Subject: Motor-driven linear slide for our bench CNC machines

Hello,

We build small bench machines for engraving and dispensing, and we need a ready-made motor-driven linear slide as one axis. We would take 1,500 a year.

The slide lies flat. Its carriage has to work over at least 90 mm, with room beyond that at both ends for our limit switches to act. It carries 10 kg, centred, and pushes or pulls 100 N along the travel. That force acts on the centre line, up to 20 mm above the carriage's top face. We need 30 mm/s, full steps no coarser than 0.03 mm, and no more than 0.1 mm of lost motion on reversal. If a switch fails, the carriage must meet something solid and be able to drive back out.

The machine runs eight hours a day in a workshop at 15 to 35 °C, behind our own guard. Our controller has a two-phase stepper driver, 24 V and up to 2 A a phase, with four terminals. The limit switches are ours too.

The slide stands on a flat bed, so nothing may reach below its mounting face. M4 screws come up through the bed in two rows 20 mm apart. Their spacing along the rows differs from machine to machine. Our tooling plates are held by four M5 screws, 30 mm apart along the travel and 50 mm apart across it.

Leads aside, the slide must stay within 290 mm long, 90 mm wide and 75 mm high, and weigh no more than 1.5 kg. Please leave a place for a printed area of 25 x 15 mm, with type and serial number, readable from the end opposite the motor.

Regards,
Machine development

# The design

**What the carriage feels**

The 10 kg load is about 100 N down, or 25 N on each of four guide points. The push is the harder case. It acts up to 20 mm above the top face. If the screw runs through the middle of a 30 mm high carriage, the lever is 35 mm and the tipping moment is 100 N x 35 mm = 3.5 N m. With guide points 30 mm apart along the travel, that is 117 N a pair, or 58 N each. The worst point carries 83 N down, and the opposite pair is lifted with 33 N each. The guide must therefore hold in both directions.

**Turning steps into push**

A belt on a 20-tooth, 2 mm pulley moves 40 mm a turn, or 0.2 mm a step, which is far too coarse. A sliding lead screw gives fine steps, but its nut wears through eight-hour days and the wear becomes lost motion. I take a 12 mm ball screw with 4 mm lead: 4/200 = 0.02 mm a step. A 10 mm lead would give 0.05 mm.

At 90% efficiency, 100 N needs 100 x 0.004 / (2π x 0.9) = 0.07 N m. A 42 mm stepper with 0.55 N m holding torque gives 389 N at half that torque. This leaves a margin for the torque lost at 450 rev/min, which is 30 mm/s, though the lower current that the solid ends call for takes most of it. It suits the customer's driver and has four leads.

**Where the thrust ends**

The motor's bearings are good for about 10 N along the shaft, so they cannot take 100 N. A bearing block at the motor would work, but it makes the slide longer. I put one 6 x 19 x 6 mm ball bearing in the end plate and let it take thrust both ways.

Its seat is 5.8 mm deep, so the outer ring stands 0.2 mm proud and two screws with wide washers clamp it. A thin M5 x 0.5 nut clamps the inner ring against the screw's collar. The plate's 13.5 mm opening admits a 12.2 mm socket for that nut.

With no block at the motor, that end of the screw needs radial support. A rigid clamp coupling, 20 x 24 mm, lets the motor's bearings steady it; a flexible one would not. The price is that any run-out also reaches those bearings; that load is still to be worked out against their radial limit. The rotor floats on its wave washer, which has to absorb the growth of aluminium against steel: 195 mm x 20 K x 11e-6 = 0.04 mm.

**A guide that resists tipping**

Two 8 mm shafts held only at their ends would sag: 50 N in the middle of 195 mm gives 0.18 mm with simply supported ends. I support the guide along its whole length instead. A 6 mm hardened rod lies in a vee in each side of the base, and four U-groove rollers run on the rods.

Each groove touches its rod 30 degrees above and below the horizontal. The worst 83 N becomes 83 / sin 30° = 166 N at the contact. Its radial part, 144 N, is small against a roller's static rating of 0.82 kN. The contact force points between the faces of the 90 degree vee, so it seats the rod.

The rollers on one side stand on plain spacers and are the datum. The other two stand on spacers with a hole 0.5 mm off centre, which are turned until the play is gone.

**Slots for a bed and tooling that vary**

Bed holes at unknown spacing call for slots. The base is a 40 x 20 mm extrusion in 6063 with two 6 mm slots below, 20 mm apart. Nuts turned in through the mouth take the M4 screws.

The carriage is a 70 mm length of 30 x 60 mm slotted profile, laid with its slots across the travel. Two upper slots 30 mm apart take the tooling screws. The ball nut's seat and the screw's passage cross them, so the middle 22 mm is lost; screws at 25 mm from the centre line miss it. The carriage runs 2 mm above the base.

**Three axes to line up**

Motor, nut and bearing must share one axis, but extrusion, spacers and rollers may put the nut some 0.3 mm high or low. Tighter machining would chase this through many pieces. Instead, both end plates have 4.8 mm holes for M4 screws and move 0.4 mm each way. Their feet start 0.5 mm above the bed, so they never touch it. The motor plate's screws lie below the motor body, where a long key reaches them.

**Solid ends that do not jam**

A nut driven against a turning coupling could lock. At the motor end, the nut's flange therefore meets a 5 mm spring pin in the base, 1 mm short of the coupling. At the other end, the carriage meets the two bearing washers; the screw heads enter its end slot. The stops are 102.8 mm apart. I use 100 mm and leave 1.4 mm at each end.

**Making 1,500 a year**

- The base needs about 290 m of section a year, enough for its own die. It is sawn, faced and tapped in its core holes, and the groove lips are rolled onto the rods.
- The carriage is sawn from profile and bored. One holding cuts the nut's seat and screw passage, another the four spacer seats.
- The plates are 6061, milled from flat bar in two set-ups and anodised black. The bearing seat is bored; the fixing holes are stock drill sizes.
- The coupling is 6061. Both bores are turned in one chucking, so they share an axis.
- The spacers are turned from free-cutting hexagon steel and zinc plated.
- The two ABS side covers are moulded, with crush ribs on their pegs. The label is die-cut PET film.

The rods are cut from bought hardened shafting. Motor, screw with nut, rollers, bearing, pin, washers, nuts and screws are bought.

**Order of assembly**

1. Slide the rods into the base, roll the lips and drive in the pin.
2. Press the bearing into the end plate and clamp its outer ring.
3. Join motor, plate and loose coupling, and screw them loosely to the base.
4. Fit slot nuts, washers, spacers and rollers to the carriage, then the ball nut on its screw.
5. Run the carriage on from the open end and set the eccentrics.
6. Fit the end plate loosely. Hold the screw by its 8 mm flats and tighten the lock nut.
7. Clamp the coupling with a 0.2 mm feeler between end plate and base, then remove it.
8. Tighten each plate with the carriage run up to it. This lines up the axes and loads the wave washer.
9. Add covers, label and grease.

**Check against the brief**

- Travel: met, 100 mm, which leaves 5 mm beyond the 90 mm at each end for the switches.
- Step: met, 0.02 mm against 0.03 mm.
- 100 N thrust: to be tested with the current lowered for the solid ends. Half torque then gives 117 N, and the 17 N to spare must cover the drag of rollers and seals and the starting of the load; the full current would give 389 N. The fixed bearing's usual axial limit is about 240 N, a quarter of its static rating.
- 10 kg with the push 20 mm up: to be tested. The radial load on each roller is small, but 83 N x 10.2 mm = 0.85 N m also tips its outer ring, which the radial rating does not cover. The maker must state a moment limit; if it is lower, double-row rollers are needed.
- 30 mm/s under load: to be tested, once the motor's curve shows more than 0.07 N m at 450 rev/min and 0.6 A.
- Lost motion of 0.1 mm: to be tested. A reversing thrust above the wave washer's force crosses the bearing's own clearance, some hundredths of a millimetre, and any play in the ball nut adds to it. So does the carriage's tipping, felt 35 mm above the screw. If the sum exceeds 0.1 mm, nut and fixed bearing must be preloaded types and the rollers stiffer.
- Eight-hour duty: to be tested, after working out the lives of screw, bearings and rollers.
- Solid ends: no turning face is met, but driving back out is to be tested. A stall at full torque could reach 780 N, above the bearing's usual limit, and it bends the pin 8 mm or more above the slot floor that grips it. The limit switches must normally prevent this. As a switch may fail, the driver must be set to 0.6 A a phase, which holds a steady stall to about 780 x 0.6 / 2 = 234 N; it costs most of the spare thrust. That is barely under the bearing's limit, and the blow as rotor and load stop comes on top, which takes it over. The end plate therefore needs a fixed bearing with a higher axial limit, sized for stall and blow together.
- Temperature: not shown yet. The wave washer must give 0.2 mm for the feeler's gap and 0.04 mm for growth; the motor's maker has to confirm that travel.
- Driver: met, two phases, 24 V, four leads. That it can be set as low as 0.6 A is to be confirmed with the customer.
- Bed and tooling screws: met, but for one spot. The stop pin's tip stands 1 mm into one lower slot, 20.5 mm from the motor end, and bed nuts must keep clear of it until the pin is shortened from 20 to 18 mm. The lowest moving parts, the roller screw heads, stay 3.5 mm above the bed.
- Size: met, 260 x 78 x 65 mm within 290 x 90 x 75 mm.
- Mass: met, 1.28 kg of 1.5 kg.
- Nameplate: 30 x 20 mm is large enough, but its top 7 mm hangs over the lock nut's opening. It must be cut to 15 mm high and set below.

Other trade-offs: the roller screws face the bed, so loosening them means lifting the slide off. The covers grip less after each removal. Without current the screw can be driven backward, so this slide is not for upright loads.

The model that follows counts on 0.6 A a phase. The motor then holds 0.55 x 0.6 / 2 = 0.165 N m, and half of that, 0.0825 N m, is its rating there. The slide's data sheet must give the customer this setting. Release waits until the stronger bearing is drawn and we have run the carriage, with its 10 kg, into both ends at 30 mm/s and that setting, seen it drive back out and found no added play in the fixed bearing.

design.py (build123d, millimetres) builds the pieces and their assembly, and ends with product, the parts list, where each made piece names the folder of its shop programs.

FILE: design.py
"""Ball screw linear slide: a NEMA 17 stepper moves a carriage 100 mm on four U-groove rollers."""
from math import radians, tan

from build123d import *


STROKE, OVERRUN = 100, 1.4  # the working stroke, and the way from each of its ends to the stop
AXIS_Z = 37  # screw axis above the underside of the base
CARRIAGE_AT = 100  # middle of the carriage, from the motor plate
CLEAR = {3: 3.4, 4: 4.5}  # clearance hole by thread
PITCH = {3: 0.5, 4: 0.7, 5: 0.8}
HEAD = {3: (5.5, 3, 2.5), 4: (7, 4, 3), 5: (8.5, 3.5, 3)}  # diameter, height, key: ISO 4762, and DIN 7984 for M5
DIE_R = 0.4  # smallest corner of an extrusion
SEAT_PLAY = 0.1  # round the motor's pilot and the ball nut, with room for the anodising

# Motor: NEMA 17 face
MOTOR_W, MOTOR_L, MOTOR_HOLES, MOTOR_THREAD_L = 42.3, 48, 31, 4.5
PILOT_D, PILOT_H, PILOT_RECESS_D = 22, 2, 9
SHAFT_D, SHAFT_L, SHAFT_FLAT, SHAFT_FLAT_L = 5, 24, 4.5, 15
CAP_L, CAP_CORNER, STATOR_CORNER = 9, 4, 6.5
STITCHES, STITCH_PITCH = 14, 2  # interlocks of the laminations
WIRE_D, WIRE_PITCH, WIRE_STUB, WIRE_Y = 1.3, 1.5, 3, 53
WIRE_Z = [CAP_L - MOTOR_L - (k + 1.5) * WIRE_PITCH for k in range(4)]  # where the leads leave the rear cap
WIRE_ENDS = {  # x and z of each lead's free end
    "yellow": [(31, 41), (23, 45), (12, 47), (5, 41), (8, 33), (14, 28)],
    "green": [(31, 41), (22, 44), (12, 45), (5, 40), (8, 33), (12, 26)],
    "blue": [(31, 40), (23, 44), (12, 44), (2, 40), (-12, 33), (-27, 27)],
    "red": [(28, 39), (16, 44), (0, 43), (-19, 38), (-36, 34), (-44, 31)],
}
BARE_D, BARE_END = 0.4, [(-27, 27), (-29, 28), (-29, 30), (-32, 31)]  # the stripped end of the blue lead

# Coupling
COUPLING_D, COUPLING_L, COUPLING_END = 20, 24, 22  # END: its far face, from the motor plate
COUPLING_EDGE, SLIT_W, CROSS_SLIT_Z, COUPLING_TURN = 0.5, 0.8, 12.5, -30
CLAMP_X, CLAMP_SEAT, CLAMP_CBORE_D, CLAMP_Z = 6.5, 3, 6, (6, 18.5)

# Ball screw 12 x 4 and its flanged nut
SCREW_D, LEAD, GROOVE_R, GROOVE_DEPTH = 12, 4, 1.3, 1.1
JOURNAL_D, DRIVE_END_L, POCKET_D, POCKET_L = 8, 11, 5.5, 7  # the drive end is drilled to clear the tip of the motor's shaft
FLANGE_D, FLANGE_T, FLANGE_FLATS, OIL_D = 40, 8, 30, 3
NUT_D, NUT_L, NUT_PCD = 22, 36, 32

# Fixed bearing 626 in the end plate: it takes the thrust both ways
BEARING_BORE, BEARING_D, BEARING_W, BEARING_RING_D = 6, 19, 6, 10.2
BEARING_PROUD = 0.2  # a ring may be 0.12 narrower (ISO 492) and still stands proud, so that the washers clamp it
BEARING_SEAT_D, BEARING_SEAT_L = BEARING_D - 0.01, BEARING_W - BEARING_PROUD  # M7
COLLAR_D, COLLAR_L = 9, 1.3  # the screw's shoulder for the inner ring
LOCK_NUT_AF, LOCK_NUT_T, CENTRE_D = 8, 2.5, 1
LOCK_D, LOCK_PITCH, LOCK_RUNOUT = 5, 0.5, 1  # its thread, which begins inside the ring
FLATS_AF, FLATS_L, FLATS_AT = 8, 7, 6  # a spanner holds the screw here; AT: from the bearing, clear of the screw heads and the ball nut
RETAINER_Y, RETAINER_THREAD_L = 13, 6.2  # two M4 screws, whose heads go into the carriage's end slot
RETAINER_D, RETAINER_BORE, RETAINER_T = 12, 4.3, 1  # their washers, ISO 7093, which also stop the carriage

# Stop at the motor end: a spring pin in the base meets the nut's flange short of the coupling
STOP_D, STOP_L, STOP_TOP, STOP_GAP = 5, 20, 25, 1  # ISO 8752
STOP_X = COUPLING_END + STOP_GAP - STOP_D / 2

# Carriage: 30 x 60 profile with slot 8
CARRIAGE_L, CARRIAGE_W, CARRIAGE_H, CARRIAGE_R = 60, 70, 30, 2
SLOT8 = dict(mouth=8.2, lip=2.2, inside=16.5, side=2.6, depth=9)
CARRIAGE_CORE_D, CARRIAGE_WALL, CORNER_VOID = 6.8, 2.2, 3
NUT_SEAT_D, NUT_SEAT_L = NUT_D + SEAT_PLAY, NUT_L - FLANGE_T + 1
SCREW_PASS_D = 14  # passage and seat cross the top slots, so the load is screwed on to either side of their middle
COVER_L, COVER_H = CARRIAGE_L - 0.4, CARRIAGE_H - 0.8  # just inside the profile, clear of the rollers' washers
COVER_T, COVER_EDGE, COVER_DRAFT = 4, 1.5, 1
COVER_WALL, COVER_FILLET = 2, 0.6
PEG_D, PEG_L, PEG_BORE = 6.5, 9, 3.6
PEG_TAPER, PEG_LEAD = 0.1, 0.3
RIBS, RIB_D, RIB_L = 3, CARRIAGE_CORE_D + 0.28, 4  # crush ribs, which grip the core as extruded over this length
RIB_R, RIB_TIP = 0.6, 0.1  # each is a triangle whose tip is cut off

BASE_L = COUPLING_END + STOP_GAP + FLANGE_T + CARRIAGE_L + STROKE + 2 * OVERRUN + RETAINER_T + BEARING_PROUD
BEARING_X = BASE_L - BEARING_PROUD  # the face that the collar and the washers bear on
BASE_W, BASE_H, BASE_R = 40, 20, 1
SLOT6 = dict(mouth=6.2, lip=1.8, inside=11, side=1.5, depth=6)
BASE_CORE_D, BASE_WALL, BASE_THREAD_L = 3.3, 1.5, 14
ROD_D, ROD_Y, ROD_Z, ROD_EDGE = 6, 19, BASE_H / 2, 0.5
ROD_L = BASE_L - 0.6
ROD_SLOT_W, BEAD_R = 6.2, 0.5  # the rods' grooves as extruded, with a bead on each lip

# Rollers 5 x 17 x 8 for a 6 mm rod
ROLLER_D, ROLLER_W, ROLLER_REACH, ROLLER_ARCH_R = 17, 8, 10.23, 4
HUB_D, HUB_UP, HUB_DOWN, SEAL_D = 8.6, 5.75, 3, 13
ROLLER_PRELOAD, ECCENTRIC = 0.04, 0.5  # the far pair is the datum; the near pair is turned onto its rod by eccentric spacers
ROLLER_Y = ROD_Y + ROLLER_REACH - ROLLER_PRELOAD
WASHER_D, WASHER_BORE, WASHER_T = 16, 10, 1  # shim ring DIN 988: it spreads the screw's pull over the slot's lips
SPACER_AF, SPACER_BEVEL = 11, 30
SPACER_L = AXIS_Z - CARRIAGE_H / 2 - WASHER_T - ROD_Z - HUB_UP
SPACER_BORE, SPACER_EDGE = 5.1, 0.3
SPIGOT_SEAT_D = WASHER_BORE  # H7, bored in the lips of the carriage's lower slots
SPIGOT_D, SPIGOT_L = SPIGOT_SEAT_D - 0.05, WASHER_T + 1.8
TIP_ROOM_D, TIP_ROOM_L = 7, 1.6  # in the slots' floors, for the tips of the roller screws

# Plates
PLATE_R, PLATE_EDGE = 2.5, 0.4
FIX_HOLE_D, FOOT_RELIEF = 4.8, 0.5  # the plates float into line with the nut, and their feet stay above the base's underside
MOTOR_PLATE_W, MOTOR_PLATE_H, MOTOR_PLATE_T, MOTOR_PLATE_FOOT_R = 56, 65, 8, 0.8
RECESS_D, RECESS_DEPTH, MOTOR_CBORE_D, MOTOR_CBORE_DEPTH = 24, 5.5, 6.5, 3.5
PILOT_SEAT_D = PILOT_D + SEAT_PLAY  # NEMA 17
SPARE_HOLES, SPARE_CSK_D = 47.14, 5  # on the NEMA 23 square, tapped M4
END_PLATE_W, END_PLATE_H, END_PLATE_T, OPENING_D = 45, 51, 9, 13.5  # the opening takes the lock nut's socket, 12.2 across
FIX_CBORE_D, FIX_CBORE_DEPTH = 8, 4.5
LABEL_W, LABEL_H, LABEL_R, LABEL_T = 30, 20, 2, 0.2

FIX_POINTS = [(s * BASE_H / 2, BASE_H / 2 - AXIS_Z) for s in (-1, 1)]  # the base's cores, from the screw axis
RETAINER_POINTS = [(s * RETAINER_Y, 0) for s in (-1, 1)]
STOP_Y = BASE_H / 2  # in the far top slot
CORE_X = [s * CARRIAGE_H / 2 for s in (-1, 1)]  # the carriage's cores and slots
ROLLER_POINTS = [(x, s * ROLLER_Y) for s in (-1, 1) for x in CORE_X]
BOTTOM = (Align.CENTER, Align.CENTER, Align.MIN)
TOP = (Align.CENTER, Align.CENTER, Align.MAX)


def square(side):
    return [(x * side / 2, y * side / 2) for x, y in ((-1, -1), (1, -1), (1, 1), (-1, 1))]


def mirrored(half):
    """A closed outline from its right half."""
    return half + [(-x, y) for x, y in reversed(half)]


def slot_outline(module, mouth, lip, inside, side, depth):
    """A T-slot that opens toward +y, about the middle of its cell."""
    face = module / 2
    floor = inside / 2 - (depth - lip - side)
    return mirrored([(floor, face - depth), (inside / 2, face - lip - side), (inside / 2, face - lip), (mouth / 2, face - lip), (mouth / 2, face)])


def profile_section(module, corner, slot, slot_angles, core_d, wall):
    """Two square cells side by side, with T-slots, core holes and a void between them."""
    web_x, web_y = slot_outline(module, **slot)[0]
    neck = (module - slot["inside"]) / 2 - wall
    waist, top = module / 2 - web_y, module / 2 - wall
    void = [(neck, top), (neck, web_x + waist - neck), (waist, web_x)]
    with BuildSketch() as section:
        RectangleRounded(2 * module, module, corner)
        with Locations(Pos(module / 2, 0), Pos(-module / 2, 0) * Rot(Z=180)):
            for angle in slot_angles:
                Polygon(*slot_outline(module, **slot), align=None, rotation=angle, mode=Mode.SUBTRACT)
        Polygon(*mirrored([(x, -y) for x, y in void] + void[::-1]), align=None, mode=Mode.SUBTRACT)
        fillet([v for v in section.vertices() if abs(v.X) < module - corner - 0.1 or abs(v.Y) < module / 2 - corner - 0.1], DIE_R)
        with GridLocations(module, 0, 2, 1):
            Circle(core_d / 2, mode=Mode.SUBTRACT)
    return section.sketch


def base_section(rolled=True):
    """Each rod lies in a 90 degree vee. The beads on the groove's lips are rolled flat, which closes it tight round the rod."""
    apex, half = ROD_Y - ROD_D / 2 ** 0.5, ROD_D / 8 ** 0.5 if rolled else ROD_SLOT_W / 2
    with BuildSketch() as section:
        add(profile_section(BASE_H, BASE_R, SLOT6, (0, 180), BASE_CORE_D, BASE_WALL))
        with PolarLocations(0, 2):
            Polygon((apex, 0), (apex + half, -half), (BASE_W / 2, -half), (BASE_W / 2, half), (apex + half, half), align=None, mode=Mode.SUBTRACT)
        fillet([v for v in section.vertices() if abs(abs(v.X) - apex) < 0.1], DIE_R)
        if rolled:
            with PolarLocations(ROD_Y, 2):
                Circle(ROD_D / 2, mode=Mode.SUBTRACT)
        else:
            with GridLocations(BASE_W, ROD_SLOT_W + 2 * BEAD_R, 2, 2):
                Circle(BEAD_R)
    return section.sketch


def carriage_section():
    with BuildSketch() as section:
        add(profile_section(CARRIAGE_H, CARRIAGE_R, SLOT8, (0, 180, 270), CARRIAGE_CORE_D, CARRIAGE_WALL))
        inset = CORNER_VOID + 2 * SLOT8["lip"]
        with GridLocations(CARRIAGE_L - inset, CARRIAGE_H - inset, 2, 2):
            Circle(CORNER_VOID / 2, mode=Mode.SUBTRACT)
    return section.sketch


def make_base(rolled=True):
    with BuildPart() as base:
        with BuildSketch(Plane.YZ):
            add(base_section(rolled))
        extrude(amount=BASE_L)
        for end in (Plane.YZ.reverse(), Plane.YZ.offset(BASE_L)):
            with Locations(*[Plane(end.origin + (0, y, 0), z_dir=end.z_dir) for y, _ in FIX_POINTS]):
                Hole(4 / 2, BASE_THREAD_L)  # M4
        with Locations((STOP_X, STOP_Y)):
            Cylinder(STOP_D / 2, BASE_H, mode=Mode.SUBTRACT)
    return base.part


def make_guide_rod():
    with BuildPart() as rod:
        Cylinder(ROD_D / 2, ROD_L, align=BOTTOM)
        chamfer(rod.edges().filter_by(GeomType.CIRCLE), ROD_EDGE)
    return rod.part


def make_carriage():
    with BuildPart() as carriage:
        with BuildSketch(Plane.XZ):
            add(carriage_section())
        extrude(amount=CARRIAGE_W / 2, both=True)
        with Locations(Plane.ZY.offset(CARRIAGE_L / 2)):
            CounterBoreHole(SCREW_PASS_D / 2, NUT_SEAT_D / 2, NUT_SEAT_L)
        with Locations(*[Pos(x, y, -CARRIAGE_H / 2) * Rot(X=180) for x, y in ROLLER_POINTS]):
            CounterBoreHole(TIP_ROOM_D / 2, SPIGOT_SEAT_D / 2, SLOT8["lip"], SLOT8["depth"] + TIP_ROOM_L)
    return carriage.part


def make_side_cover():
    floor, r, crest, bore = COVER_T - COVER_WALL, PEG_D / 2, RIB_D / 2, PEG_BORE / 2
    with BuildPart() as peg:  # a tube with ribs that run straight from its root, so that it has no undercut
        with BuildSketch(Plane.XY.offset(floor)), PolarLocations(crest + RIB_TIP - RIB_R, RIBS, 90):
            RegularPolygon(RIB_R, 3)
        extrude(amount=-floor - PEG_L)
        with BuildSketch(Plane.XZ):  # crest and lead-in
            Polygon((0, floor), (0, -PEG_L), (r - PEG_LEAD, -PEG_L), (crest, -RIB_L), (crest, floor), align=None)
        revolve(axis=Axis.Z, mode=Mode.INTERSECT)
        with BuildSketch(Plane.XZ):
            Polygon((bore, floor), (bore + PEG_TAPER, -PEG_L), (r - PEG_LEAD, -PEG_L), (r - PEG_TAPER, PEG_LEAD - PEG_L),
                    (r, floor - COVER_FILLET), (r + COVER_FILLET, floor), align=None)
        revolve(axis=Axis.Z)
    with BuildPart() as cover:
        with BuildSketch():
            RectangleRounded(COVER_L, COVER_H, CARRIAGE_R)
        extrude(amount=COVER_T, taper=COVER_DRAFT)
        chamfer(cover.edges().group_by(Axis.Z)[-1], COVER_EDGE)
        with BuildSketch():  # cored out from behind
            RectangleRounded(COVER_L - 2 * COVER_WALL, COVER_H - 2 * COVER_WALL, CARRIAGE_R / 2)
        extrude(amount=floor, taper=COVER_DRAFT, mode=Mode.SUBTRACT)
        fillet(cover.faces().filter_by(Plane.XY).filter_by_position(Axis.Z, floor - 0.1, floor + 0.1).edges(), COVER_FILLET)
        with Locations(*[(x, 0) for x in CORE_X]):
            add(peg.part)
    return cover.part


def plate_blank(width, height, thickness, foot_r):
    """A plate about the screw axis; its height counts from the base's underside."""
    with BuildPart() as plate:
        with BuildSketch() as outline:
            with Locations((0, (height + FOOT_RELIEF) / 2 - AXIS_Z)):
                Rectangle(width, height - FOOT_RELIEF)
            fillet(outline.vertices().group_by(Axis.Y)[-1], PLATE_R)
            fillet(outline.vertices().group_by(Axis.Y)[0], foot_r)
        extrude(amount=thickness)
        chamfer(plate.faces().filter_by(Plane.XY).edges(), PLATE_EDGE)
    return plate.part


def make_motor_plate():
    with BuildPart() as plate:
        add(plate_blank(MOTOR_PLATE_W, MOTOR_PLATE_H, MOTOR_PLATE_T, MOTOR_PLATE_FOOT_R))
        with Locations((0, 0, MOTOR_PLATE_T)):
            CounterBoreHole(PILOT_SEAT_D / 2, RECESS_D / 2, RECESS_DEPTH)
            with Locations(*square(MOTOR_HOLES)):
                CounterBoreHole(CLEAR[3] / 2, MOTOR_CBORE_D / 2, MOTOR_CBORE_DEPTH)
        chamfer(plate.faces().sort_by(Axis.Z)[-1].inner_wires().edges(), PLATE_EDGE)
        with Locations(*[(x, y, MOTOR_PLATE_T) for x, y in square(SPARE_HOLES)]):
            CounterSinkHole(4 / 2, SPARE_CSK_D / 2, counter_sink_angle=90)  # M4
        with Locations(*[Pos(p) * Rot(X=180) for p in FIX_POINTS]):
            CounterBoreHole(FIX_HOLE_D / 2, FIX_CBORE_D / 2, FIX_CBORE_DEPTH)
    return plate.part


def make_end_plate():
    with BuildPart() as plate:
        add(plate_blank(END_PLATE_W, END_PLATE_H, END_PLATE_T, PLATE_R))
        with Locations(Rot(X=180)):
            CounterBoreHole(OPENING_D / 2, BEARING_SEAT_D / 2, BEARING_SEAT_L)  # seat of bearing 626
        chamfer(plate.faces().sort_by(Axis.Z)[0].inner_wires().edges(), PLATE_EDGE)
        with Locations(*[Pos(p) * Rot(X=180) for p in RETAINER_POINTS]):
            Hole(4 / 2, RETAINER_THREAD_L)  # M4
        with Locations(*[(x, y, END_PLATE_T) for x, y in FIX_POINTS]):
            CounterBoreHole(FIX_HOLE_D / 2, FIX_CBORE_D / 2, FIX_CBORE_DEPTH)
        chamfer(plate.faces().sort_by(Axis.Z)[-1].inner_wires().edges(), PLATE_EDGE)
    return plate.part


def make_coupling():
    with BuildPart() as coupling:
        Cylinder(COUPLING_D / 2, COUPLING_L, align=BOTTOM)
        chamfer(coupling.edges().filter_by(GeomType.CIRCLE), COUPLING_EDGE)
        with Locations((0, 0, COUPLING_L)):
            CounterBoreHole(SHAFT_D / 2, JOURNAL_D / 2, COUPLING_L - CROSS_SLIT_Z)
        with Locations(*[Pos(CLAMP_X, 0, z) * Rot(X=90) for z in CLAMP_Z]):  # clamp screws
            Cylinder(3 / 2, COUPLING_D, align=TOP, mode=Mode.SUBTRACT)  # M3
            Cylinder(CLEAR[3] / 2, COUPLING_D, align=BOTTOM, mode=Mode.SUBTRACT)
            with Locations((0, 0, CLAMP_SEAT)):
                Cylinder(CLAMP_CBORE_D / 2, COUPLING_D, align=BOTTOM, mode=Mode.SUBTRACT)
        Box(COUPLING_D, SLIT_W, COUPLING_L, align=(Align.MIN, Align.CENTER, Align.MIN), mode=Mode.SUBTRACT)
        with Locations((0, 0, CROSS_SLIT_Z)):  # parts the two jaws
            Box(2 * COUPLING_D, COUPLING_D, SLIT_W, align=(Align.CENTER, Align.MAX, Align.CENTER), mode=Mode.SUBTRACT)
    return coupling.part


def make_spacer(offset=0):
    """A hexagon with bevelled corners toward the roller, and a spigot that stands in the carriage."""
    with BuildPart() as spacer:
        with BuildSketch():
            RegularPolygon(SPACER_AF / 2, 6, major_radius=False)
        extrude(amount=SPACER_L)
        Cone(SPACER_AF / 2 - 0.1, SPACER_AF / 2 - 0.1 + SPACER_L / tan(radians(SPACER_BEVEL)), SPACER_L, align=BOTTOM, mode=Mode.INTERSECT)
        Cylinder(SPIGOT_D / 2, SPACER_L + SPIGOT_L, align=BOTTOM)
        chamfer(spacer.edges().sort_by(Axis.Z)[-1], SPACER_EDGE)
        with Locations((offset, 0)):
            Hole(SPACER_BORE / 2)
    return spacer.part


def make_eccentric_spacer():
    return make_spacer(ECCENTRIC)


def make_label():
    with BuildPart() as label:
        with BuildSketch():
            RectangleRounded(LABEL_W, LABEL_H, LABEL_R)
        extrude(amount=LABEL_T)
    return label.part


# Bought parts

THREAD_L = BEARING_X - COUPLING_END - COLLAR_L
SCREW_END = THREAD_L + COLLAR_L + BEARING_W + LOCK_NUT_T
HAMMER_NUT = dict(length=16, width=7.8, body=4.2, bevel=1.8, neck=1.6)
FLAT_NUT = dict(length=14, width=10, body=4, bevel=1)  # it floats across the slot with the eccentric


def make_ball_screw():
    with BuildPart() as groove:
        radius = SCREW_D / 2 - GROOVE_DEPTH + GROOVE_R
        with BuildLine():
            Helix(LEAD, LEAD, radius)
        with BuildSketch(Plane.XZ):
            with Locations((radius, 0)):
                Circle(GROOVE_R)
        sweep(is_frenet=True)
    with BuildPart() as screw:
        Cylinder(SCREW_D / 2, THREAD_L, align=BOTTOM, rotation=(0, 0, 90))
        for turn in range(-1, int(THREAD_L / LEAD) + 2):
            with Locations((0, 0, turn * LEAD)):
                add(groove.part, mode=Mode.SUBTRACT)
        with Locations((0, 0, THREAD_L + COLLAR_L - FLATS_AT)), GridLocations(FLATS_AF + SCREW_D, 0, 2, 1):
            Box(SCREW_D, SCREW_D, FLATS_L, align=TOP, mode=Mode.SUBTRACT)
        Cylinder(JOURNAL_D / 2, DRIVE_END_L, align=TOP)
        with Locations((0, 0, THREAD_L)):
            Cylinder(COLLAR_D / 2, COLLAR_L, align=BOTTOM)
            Cylinder(BEARING_BORE / 2, COLLAR_L + BEARING_W - LOCK_RUNOUT, align=BOTTOM)
            Cylinder(LOCK_D / 2, SCREW_END - THREAD_L, align=BOTTOM)  # M5 x 0.5
        chamfer([screw.faces().sort_by(Axis.Z)[k].edge() for k in (0, -1)], 0.3)
        with Locations((0, 0, -DRIVE_END_L)):
            Cylinder(POCKET_D / 2, POCKET_L, align=BOTTOM, mode=Mode.SUBTRACT)
        with Locations((0, 0, SCREW_END)):
            Cone(0, CENTRE_D / 2, CENTRE_D, align=TOP, mode=Mode.SUBTRACT)
    return screw.part


def make_lock_nut():
    with BuildPart() as nut:
        with BuildSketch():
            RegularPolygon(LOCK_NUT_AF / 2, 6, major_radius=False)
        extrude(amount=LOCK_NUT_T)
        Hole(LOCK_D / 2)  # M5 x 0.5
    return nut.part


def make_stop_pin():
    with BuildPart() as pin:
        Cylinder(STOP_D / 2, STOP_L, align=TOP)
        chamfer(pin.edges().filter_by(GeomType.CIRCLE), 0.5)
        Hole(STOP_D / 2 - 1)
        Box(STOP_D, 0.6, STOP_L, align=(Align.MAX, Align.CENTER, Align.MAX), mode=Mode.SUBTRACT)
    return pin.part

def make_ball_nut():
    with BuildPart() as nut:
        Cylinder(FLANGE_D / 2, FLANGE_T, align=TOP)
        Box(FLANGE_D, FLANGE_FLATS, FLANGE_T, align=TOP, mode=Mode.INTERSECT)
        with PolarLocations(NUT_PCD / 2, 2):
            Hole(CLEAR[4] / 2)
        with PolarLocations(NUT_PCD / 2, 4, 45):
            Hole(CLEAR[4] / 2)
        Cylinder(NUT_D / 2, NUT_L - FLANGE_T, align=BOTTOM)
        chamfer(nut.edges().group_by(Axis.Z)[-1], 0.8)
        Hole(SCREW_D / 2)
        with Locations(Pos(0, FLANGE_FLATS / 2, -FLANGE_T / 2) * Rot(X=-90)):
            Hole(OIL_D / 2, (FLANGE_FLATS - SCREW_D) / 2)
    return nut.part


def make_ring(outside, bore, width):
    with BuildPart() as ring:
        Cylinder(outside / 2, width, align=BOTTOM)
        Hole(bore / 2)
    return ring.part

def make_roller():
    """The outer ring; its gothic groove touches the rod at two points 60 degrees apart."""
    back = Vector(ROLLER_ARCH_R - ROD_D / 2, 0)
    with BuildSketch() as groove:
        with Locations(Vector(ROLLER_REACH, 0) + back.rotate(Axis.Z, 30)):
            Circle(ROLLER_ARCH_R)
        with Locations(Vector(ROLLER_REACH, 0) + back.rotate(Axis.Z, -30)):
            Circle(ROLLER_ARCH_R, mode=Mode.INTERSECT)
    with BuildPart() as roller:
        with BuildSketch(Plane.XZ) as section:
            with Locations(((ROLLER_D + SEAL_D) / 4, 0)):
                Rectangle((ROLLER_D - SEAL_D) / 2, ROLLER_W)
            chamfer(section.vertices(), 0.2)
            add(groove.sketch, mode=Mode.SUBTRACT)
        revolve(axis=Axis.Z)
    return roller.part


def make_slot_nut(thread, length, width, body, bevel, neck=0):
    """A nut for slot 8; its shoulders lie on z = 0 and the slot runs along x."""
    with BuildPart() as nut:
        Box(width, length, body, align=TOP)
        chamfer(nut.edges().group_by(Axis.Z)[0].filter_by(Axis.X), bevel)
        if neck:
            Box(width, width, neck, align=BOTTOM)
        Hole(thread / 2)
    return nut.part


def make_screw(thread, length):
    head_d, head_h, key = HEAD[thread]
    with BuildPart() as screw:
        Cylinder(head_d / 2, head_h, align=BOTTOM)
        Cylinder(thread / 2, length, align=TOP)
        chamfer([screw.edges().sort_by(Axis.Z)[k] for k in (0, -1)], thread / 10)
        with BuildSketch(Plane.XY.offset(head_h)):
            RegularPolygon(key / 2, 6, major_radius=False)
        extrude(amount=-0.55 * head_h, mode=Mode.SUBTRACT)
    return screw.part


def motor_block(top, length, corner):
    with BuildPart() as block:
        with BuildSketch(Plane.XY.offset(top)) as outline:
            Rectangle(MOTOR_W, MOTOR_W)
            chamfer(outline.vertices(), corner)
            fillet(outline.vertices(), 1.5)
        extrude(amount=-length)
    return block.part


def make_motor_front():
    with BuildPart() as cap:
        add(motor_block(0, CAP_L, CAP_CORNER))
        Cylinder(PILOT_D / 2, PILOT_H, align=BOTTOM)
        with Locations((0, 0, PILOT_H)):
            CounterBoreHole(SHAFT_D / 2 + 0.05, PILOT_RECESS_D / 2, 0.6)
        with Locations(*square(MOTOR_HOLES)):
            Hole(3 / 2, MOTOR_THREAD_L)  # M3
    return cap.part


def make_motor_stator():
    with BuildPart() as stator:
        add(motor_block(-CAP_L, MOTOR_L - 2 * CAP_L, STATOR_CORNER))
        with BuildSketch(*[Plane.YZ.rotated((0, 0, a)).offset(MOTOR_W / 2) for a in range(0, 360, 90)]):
            with Locations((0, -MOTOR_L / 2)), GridLocations(0, STITCH_PITCH, 1, STITCHES):
                Rectangle(1.5, STITCH_PITCH / 2)
        extrude(amount=-0.3, mode=Mode.SUBTRACT)
    return stator.part


def make_motor_rear():
    with BuildPart() as cap:
        add(motor_block(CAP_L - MOTOR_L, CAP_L, CAP_CORNER))
        with Locations(*[Pos(x, y, -MOTOR_L) * Rot(X=180) for x, y in square(MOTOR_HOLES)]):  # over the case screws
            Hole(HEAD[3][0] / 2, 1.2)
    return cap.part


def make_motor_shaft():
    with BuildPart() as shaft:
        with Locations((0, 0, SHAFT_L)):
            Cylinder(SHAFT_D / 2, SHAFT_L + CAP_L - 1, align=TOP)
        chamfer(shaft.edges().sort_by(Axis.Z)[-1], 0.3)
        with Locations((0, SHAFT_FLAT, SHAFT_L)):
            Box(SHAFT_D, SHAFT_D, SHAFT_FLAT_L, align=TOP, mode=Mode.SUBTRACT)
    return shaft.part


def make_motor_leads():
    """The first few millimetres of the four leads."""
    with BuildPart() as leads:
        with BuildSketch(Plane.YZ.offset(MOTOR_W / 2)):
            with Locations(*[(0, z) for z in WIRE_Z]):
                Circle(WIRE_D / 2)
        extrude(amount=WIRE_STUB)
    return leads.part


def lead_route(k, end):
    """A lead runs from the rear cap, behind the slide, to its free end: points with their directions."""
    x, y = WIRE_Z[k] - MOTOR_PLATE_T, WIRE_Y + k * WIRE_PITCH
    way = [(x, MOTOR_W / 2 + WIRE_STUB, AXIS_Z), (x + 5, y - 8, 20), (-25, y, 5), (15, y, 9), (35, y, 27)]
    points = [Vector(p) for p in way + [(a, y, b) for a, b in end]]
    headings = [Vector(0, 1, 0)] + [b - a for a, b in zip(points, points[2:] + points[-1:])]
    return [["frame", list(p), list(h.normalized())] for p, h in zip(points, headings)]


def along(x, y=0, z=AXIS_Z):
    """A place whose z axis points along the travel, away from the motor, and whose y axis points up."""
    return Pos(x, y, z) * Plane.YZ.location


if __name__ == "__main__":
    flip = Rot(X=180)
    nut_x = CARRIAGE_AT - CARRIAGE_L / 2
    travel = [COUPLING_END + STOP_GAP + FLANGE_T - nut_x, BEARING_X - RETAINER_T - CARRIAGE_L - nut_x]
    at_motor = along(-MOTOR_PLATE_T)
    at_bearing = along(BEARING_X)
    at_coupling = along(COUPLING_END - COUPLING_L) * Rot(Z=COUPLING_TURN)
    at_seats = [Pos(CARRIAGE_AT + x, y, ROD_Z + HUB_UP) * Rot(Z=0 if x > 0 else 180) for x, y in ROLLER_POINTS]
    at_rollers = [place * Pos(offset, 0, -HUB_UP) for place, offset in zip(at_seats, (ECCENTRIC, ECCENTRIC, 0, 0))]
    at_retainers = [at_bearing * Pos(p) * flip for p in RETAINER_POINTS]
    at_flange = [along(nut_x, y) * flip for y in (-NUT_PCD / 2, NUT_PCD / 2)]  # two screws into the side slot
    rod, cover, roller = make_guide_rod(), make_side_cover(), make_roller()
    spacer, eccentric = make_spacer(), make_eccentric_spacer()
    hub, seal = make_ring(HUB_D, 5, HUB_UP + HUB_DOWN), make_ring(SEAL_D, HUB_D + 0.01, 2 * HUB_DOWN + 0.3)
    washer, retainer = make_ring(WASHER_D, WASHER_BORE, WASHER_T), make_ring(RETAINER_D, RETAINER_BORE, RETAINER_T)
    m3x8, m4x6, m4x16, m5x25 = make_screw(3, 8), make_screw(4, 6), make_screw(4, 16), make_screw(5, 25)
    nut_m4, nut_m5 = make_slot_nut(4, **HAMMER_NUT), make_slot_nut(5, **FLAT_NUT)

    assembly = Compound(children=[
        Pos(0, 0, BASE_H / 2) * make_base(),  # Base-1
        *[along((BASE_L - ROD_L) / 2, y, ROD_Z) * rod for y in (-ROD_Y, ROD_Y)],  # Guide rod
        Pos(STOP_X, STOP_Y, STOP_TOP) * make_stop_pin(),  # Stop pin-1
        at_motor * make_motor_plate(),  # Motor plate-1
        along(BASE_L) * make_end_plate(),  # End plate-1
        *[at_motor * Pos(x, y, FIX_CBORE_DEPTH) * flip * m4x16 for x, y in FIX_POINTS],  # Plate screw
        *[along(BASE_L) * Pos(x, y, END_PLATE_T - FIX_CBORE_DEPTH) * m4x16 for x, y in FIX_POINTS],  # Plate screw
        along(BASE_L + END_PLATE_T, 0, AXIS_Z - LABEL_H / 2) * make_label(),  # Label-1
        at_bearing * make_ring(BEARING_D, BEARING_RING_D + 0.1, BEARING_W),  # Bearing outer ring-1
        at_bearing * make_ring(BEARING_RING_D, BEARING_BORE, BEARING_W),  # Bearing inner ring-1
        at_bearing * Pos(0, 0, BEARING_W) * make_lock_nut(),  # Lock nut-1
        *[place * retainer for place in at_retainers],  # Bearing washer
        *[place * Pos(0, 0, RETAINER_T) * m4x6 for place in at_retainers],  # Bearing screw
        at_motor * make_motor_front(),  # Motor front cap-1
        at_motor * make_motor_stator(),  # Motor stator-1
        at_motor * make_motor_rear(),  # Motor rear cap-1
        at_motor * make_motor_shaft(),  # Motor shaft-1
        at_motor * make_motor_leads(),  # Motor leads-1
        *[along(-MOTOR_CBORE_DEPTH) * Pos(p) * m3x8 for p in square(MOTOR_HOLES)],  # Motor screw
        at_coupling * make_coupling(),  # Coupling-1
        *[at_coupling * Pos(CLAMP_X, -CLAMP_SEAT, z) * Rot(X=90) * m3x8 for z in CLAMP_Z],  # Clamp screw
        along(COUPLING_END) * make_ball_screw(),  # Ball screw-1
        along(nut_x) * make_ball_nut(),  # Ball nut-1
        *[place * Pos(0, 0, FLANGE_T) * m4x16 for place in at_flange],  # Flange screw
        *[place * Pos(0, 0, -SLOT8["lip"]) * nut_m4 for place in at_flange],  # Flange slot nut
        Pos(CARRIAGE_AT, 0, AXIS_Z) * make_carriage(),  # Carriage-1
        *[Pos(CARRIAGE_AT, 0, AXIS_Z) * Rot(Z=a) * Plane.XZ.offset(CARRIAGE_W / 2).location * cover for a in (0, 180)],  # Side cover
        *[place * roller for place in at_rollers],  # Roller
        *[place * Pos(0, 0, 0.2 - HUB_DOWN) * seal for place in at_rollers],  # Roller seal
        *[place * Pos(0, 0, -HUB_DOWN) * hub for place in at_rollers],  # Roller inner ring
        *[place * eccentric for place in at_seats[:2]],  # Eccentric spacer
        *[place * spacer for place in at_seats[2:]],  # Spacer
        *[place * Pos(0, 0, SPACER_L) * washer for place in at_seats],  # Roller washer
        *[place * Pos(0, 0, -HUB_DOWN) * flip * m5x25 for place in at_rollers],  # Roller screw
        *[place * Pos(0, 0, HUB_UP + SPACER_L + WASHER_T + SLOT8["lip"]) * Rot(Z=90) * flip * nut_m5 for place in at_rollers],  # Roller slot nut
    ])

    def copies(name, count):
        return [f"{name}-{k + 1}" for k in range(count)]

    def thread(d, start, end, male=False, at=(0, 0), pitch=None):
        return {"male": male, "d": d, "pitch": pitch or PITCH[d], "from": [*at, start], "to": [*at, end]}

    MOTOR = "NEMA 17 stepper motor, 42 x 48, D shaft 5 x 24, 0.55 N m at 2 A a phase, run at 0.6 A from a 24 V chopper driver, rotor on a wave washer, with four leads"
    BALL_SCREW = f"ball screw and nut 12 x 4, C7, thread {THREAD_L:g} long, ends to order, nut {NUT_D} x {NUT_L}, flange {FLANGE_D} x {FLANGE_T}, 3.9 kN"
    ROLLER = "U-groove track roller bearing 5 x 17 x 8 for a 6 mm rod"
    ALONG, BACK, UP, DOWN = [1, 0, 0], [-1, 0, 0], [0, 0, 1], [0, 0, -1]
    turns = [-mm * 360 / LEAD for mm in reversed(travel)]
    clamp_side = list(Vector(0, 0, -1).rotate(Axis.X, COUPLING_TURN))

    product = {
        "name": "Ball screw linear slide, 100 mm stroke",
        "yearly": 1500,
        "part_of": "CNC machine",  # which brings the driver, the limit switches and the guard, and bolts the base down
        "pieces": {
            "Base": {"folder": "base", "material": "aluminium 6063-T6", "finish": "aluminium", "set": True},
            "Carriage": {"folder": "carriage", "material": "aluminium 6063-T6", "finish": "aluminium"},
            "Guide rod": {"folder": "guide_rod", "material": "hardened shaft steel", "finish": "chrome"},
            "Motor plate": {"folder": "motor_plate", "material": "aluminium 6061-T6", "finish": "#3a3c46 anodised aluminium"},
            "End plate": {"folder": "end_plate", "material": "aluminium 6061-T6", "finish": "#3a3c46 anodised aluminium"},
            "Coupling": {"folder": "coupling", "material": "aluminium 6061-T6", "finish": "#0f6b4c anodised aluminium"},
            "Side cover": {"folder": "side_cover", "material": "ABS", "finish": "#464852 plastic"},
            "Spacer": {"folder": "spacer", "material": "free-cutting steel 11SMnPb30", "finish": "zinc steel"},
            "Eccentric spacer": {"folder": "eccentric_spacer", "material": "free-cutting steel 11SMnPb30", "finish": "zinc steel"},
            "Label": {"folder": "label", "material": "PET", "finish": "white plastic"},
            "Motor front cap": {"bought": MOTOR, "material": "die-cast aluminium", "finish": "aluminium", "grams": 28,
                                "threads": [thread(3, 0, -MOTOR_THREAD_L, at=p) for p in square(MOTOR_HOLES)]},
            "Motor stator": {"bought": MOTOR, "material": "laminated steel", "finish": "#38383e paint", "grams": 310},
            "Motor rear cap": {"bought": MOTOR, "material": "die-cast aluminium", "finish": "aluminium", "grams": 28},
            "Motor shaft": {"bought": MOTOR, "material": "stainless steel 303", "finish": "ground steel", "grams": 4},
            "Motor leads": {"bought": MOTOR, "material": "copper wire in pvc", "finish": "red plastic", "grams": 0.05},
            "Ball screw": {"bought": BALL_SCREW, "material": "bearing steel", "finish": "bright steel", "grams": 135,
                           "threads": [thread(SCREW_D, 0, THREAD_L, male=True, pitch=LEAD),
                                       thread(LOCK_D, SCREW_END, SCREW_END - LOCK_NUT_T - LOCK_RUNOUT, male=True, pitch=LOCK_PITCH)]},
            "Ball nut": {"bought": BALL_SCREW, "material": "bearing steel", "finish": "grey steel", "grams": 105,
                         "threads": [thread(SCREW_D, -FLANGE_T, NUT_L - FLANGE_T, pitch=LEAD)]},
            "Bearing outer ring": {"bought": "BEARING 626"},
            "Bearing inner ring": {"bought": "BEARING 626"},
            "Lock nut": {"bought": "ISO4035 M5x0.5", "finish": "bright steel"},
            "Bearing washer": {"bought": "large or penny washer ISO7093 M4, 12 x 1, zinc steel", "material": "mild steel", "finish": "zinc steel", "grams": 0.8},
            "Bearing screw": {"bought": "ISO4762 M4x6", "finish": "blackened steel"},
            "Stop pin": {"bought": "slotted spring pin ISO 8752 5 x 20, heavy duty, 17.54 kN", "material": "spring steel", "finish": "oiled spring steel", "grams": 1.8},
            "Roller": {"bought": ROLLER, "material": "bearing steel", "finish": "bright steel", "grams": 4.5},
            "Roller seal": {"bought": ROLLER, "material": "bearing steel", "finish": "black rubber", "grams": 1},
            "Roller inner ring": {"bought": ROLLER, "material": "bearing steel", "finish": "bright steel", "grams": 2.5},
            "Roller washer": {"bought": "shim ring 10 x 16 x 1, steel, DIN 988", "material": "steel strip, cold rolled", "finish": "steel", "grams": 1},
            "Plate screw": {"bought": "ISO4762 M4x16", "finish": "blackened steel"},
            "Flange screw": {"bought": "ISO4762 M4x16", "finish": "blackened steel"},
            "Motor screw": {"bought": "ISO4762 M3x8", "finish": "grey steel"},
            "Clamp screw": {"bought": "ISO4762 M3x8", "finish": "blackened steel"},
            "Roller screw": {"bought": "low head socket screw DIN 7984 M5 x 25", "material": "steel 8.8", "finish": "blackened steel", "grams": 4.4,
                             "threads": [thread(5, -9, -25, male=True)]},
            "Flange slot nut": {"bought": "hammer nut for profile 30, slot 8, M4, steel", "material": "mild steel", "finish": "zinc steel", "grams": 3.6,
                                "threads": [thread(4, HAMMER_NUT["neck"], -HAMMER_NUT["body"])]},
            "Roller slot nut": {"bought": "flat slide-in nut for slot 8, M5, 14 x 10 x 4, steel", "material": "mild steel", "finish": "zinc steel", "grams": 3.7,
                                "threads": [thread(5, 0, -FLAT_NUT["body"])]},
        },
        "bodies": {
            "frame": ["Base-1"],
            "spindle": ["Ball screw-1", "Coupling-1", *copies("Clamp screw", 2), "Motor shaft-1", "Bearing inner ring-1", "Lock nut-1"],
            "carriage": ["Carriage-1", "Ball nut-1", *copies("Side cover", 2), *copies("Flange screw", 2), *copies("Flange slot nut", 2),
                         *copies("Spacer", 2), *copies("Eccentric spacer", 2), *copies("Roller inner ring", 4), *copies("Roller washer", 4),
                         *copies("Roller screw", 4), *copies("Roller slot nut", 4)],
            **{f"roller {k}": [f"Roller-{k}", f"Roller seal-{k}"] for k in range(1, 5)},
        },
        "joins": [  # every screw and the lock nut also take medium threadlocker
            *[[name, "Base-1", "crimp"] for name in copies("Guide rod", 2)],
            ["Stop pin-1", "Base-1", "press"],
            *[[name, "Carriage-1", "press"] for name in copies("Side cover", 2)],
            ["Bearing outer ring-1", "End plate-1", "press"],
            *[[f"Roller seal-{k}", f"Roller-{k}", "press"] for k in range(1, 5)],  # as sold
            ["Coupling-1", "Motor shaft-1", "clamp"],
            ["Coupling-1", "Ball screw-1", "clamp"],
            ["Label-1", "End plate-1", "glue"],  # its own adhesive backing
        ],
        "joints": [
            {"name": "motor", "type": "hinge", "on": "frame", "moves": "spindle", "at": [0, 0, AXIS_Z], "axis": ALONG, "range": turns},
            {"name": "travel", "type": "slide", "on": "frame", "moves": "carriage", "at": [CARRIAGE_AT, 0, ROD_Z], "axis": ALONG, "range": travel},
            *[{"name": f"roll {k}", "type": "hinge", "on": "carriage", "moves": f"roller {k}", "at": list(place.position), "axis": UP}
              for k, place in enumerate(at_rollers, 1)],
        ],
        "stops": [
            {"joint": "travel", "at": travel[0], "between": ["Ball nut-1", "Stop pin-1"]},
            {"joint": "travel", "at": travel[1], "between": ["Carriage-1", "Bearing washer-1"]},
        ],
        "couples": [
            {"follows": "travel", "drive": "motor", "ratio": -LEAD / 360, "between": ["Ball nut-1", "Ball screw-1"]},
            *[{"follows": f"roll {k}", "drive": "travel", "between": [f"Roller-{k}", f"Guide rod-{(k + 1) // 2}"], "friction": True} for k in range(1, 5)],
        ],
        "cables": [  # two leads a phase; their free ends go to the machine's driver
            *[{"d": WIRE_D, "finish": f"{colour} plastic", "through": lead_route(k, end)} for k, (colour, end) in enumerate(WIRE_ENDS.items())],
            {"d": BARE_D, "finish": "bright steel", "through": [["frame", [x, WIRE_Y + 2 * WIRE_PITCH, z], [-0.8, 0, 0.6]] for x, z in BARE_END]},
        ],
        # The bearing screws take 1.2 N m. The lock nut takes 1.5 N m from an 8 mm socket, while an 8 mm spanner holds the screw by its flats.
        # Clamp and plate screws go in loose. The eccentrics are turned with a spanner until their rollers grip. The coupling, screws upward,
        # is clamped with a 0.2 feeler between end plate and base. Each plate is then tightened with the carriage run up to it, which closes
        # that gap: the rotor floats on its wave washer, takes no working thrust, and preloads the fixed bearing
        "order": [
            {"group": "coupling", "steps": [{"put": ["Coupling-1"]}, {"put": copies("Clamp screw", 2), "from": clamp_side, "travel": 15}]},
            {"group": "drive", "steps": [
                {"put": ["Motor front cap-1", "Motor stator-1", "Motor rear cap-1", "Motor shaft-1", "Motor leads-1"]},
                {"put": ["Motor plate-1"], "from": ALONG, "travel": 25},
                {"put": copies("Motor screw", 4), "from": ALONG, "travel": 15},
                {"put": ["@coupling"], "from": ALONG, "travel": 25}]},
            {"group": "slide", "steps": [
                {"put": ["Carriage-1"]},
                {"put": ["Flange slot nut-1", "Roller slot nut-1", "Roller slot nut-2"], "from": [0, -1, 0], "travel": 30},
                {"put": ["Flange slot nut-2", "Roller slot nut-3", "Roller slot nut-4"], "from": [0, 1, 0], "travel": 30},
                {"put": copies("Roller washer", 4), "from": DOWN, "travel": 10},
                {"put": copies("Spacer", 2) + copies("Eccentric spacer", 2), "from": DOWN, "travel": 10},
                *[{"put": [f"Roller-{k}", f"Roller seal-{k}", f"Roller inner ring-{k}"], "from": DOWN, "travel": 10} for k in range(1, 5)],
                {"put": copies("Roller screw", 4), "from": DOWN, "travel": 30},
                {"put": ["Ball screw-1", "Ball nut-1"], "from": BACK, "travel": 140},
                {"put": copies("Flange screw", 2), "from": BACK, "travel": 20}]},
            {"group": "end", "steps": [
                {"put": ["End plate-1"]},
                {"put": ["Bearing outer ring-1", "Bearing inner ring-1"], "from": BACK, "travel": 10},
                {"put": copies("Bearing washer", 2), "from": BACK, "travel": 5},
                {"put": copies("Bearing screw", 2), "from": BACK, "travel": 10}]},
            {"put": ["Base-1"]},
            {"put": copies("Guide rod", 2), "from": ALONG, "travel": BASE_L},
            {"put": ["Stop pin-1"], "from": UP, "travel": STOP_L},
            {"put": ["@drive"], "from": BACK, "travel": 40},
            {"put": ["Plate screw-1", "Plate screw-2"], "from": BACK, "travel": 70},
            {"put": ["@slide"], "from": ALONG, "travel": BASE_L},
            {"put": ["@end"], "from": ALONG, "travel": 15},
            {"put": ["Plate screw-3", "Plate screw-4"], "from": ALONG, "travel": 25},
            {"put": ["Lock nut-1"], "from": ALONG, "travel": 5},
            {"put": ["Side cover-1"], "from": [0, -1, 0], "travel": 12},
            {"put": ["Side cover-2"], "from": [0, 1, 0], "travel": 12},
            {"put": ["Label-1"], "from": ALONG, "travel": 5},
        ],
        "show": [
            {"move": {"motor": turns[0] + 360}, "seconds": 2},
            {"move": {"motor": turns[1] - 360}, "seconds": 3},
            {"move": {"motor": 0}, "seconds": 1},
        ],
        "carries": [{"on": ["Carriage-1"], "newtons": 100}],
        "spec": {
            "volts": 24,
            "work": [{"drive": "motor", "by": "motor", "out": "travel", "travel": STROKE, "newtons": 100, "rated": 82.5}],  # half the holding torque at 0.6 A a phase
            "loads": [{"on": "Carriage-1", "newtons": 100, "way": ALONG}, {"on": "Carriage-1", "newtons": 100, "way": BACK}],
            "mates": [["Motor plate-1", "NEMA 17"]],
        },
    }
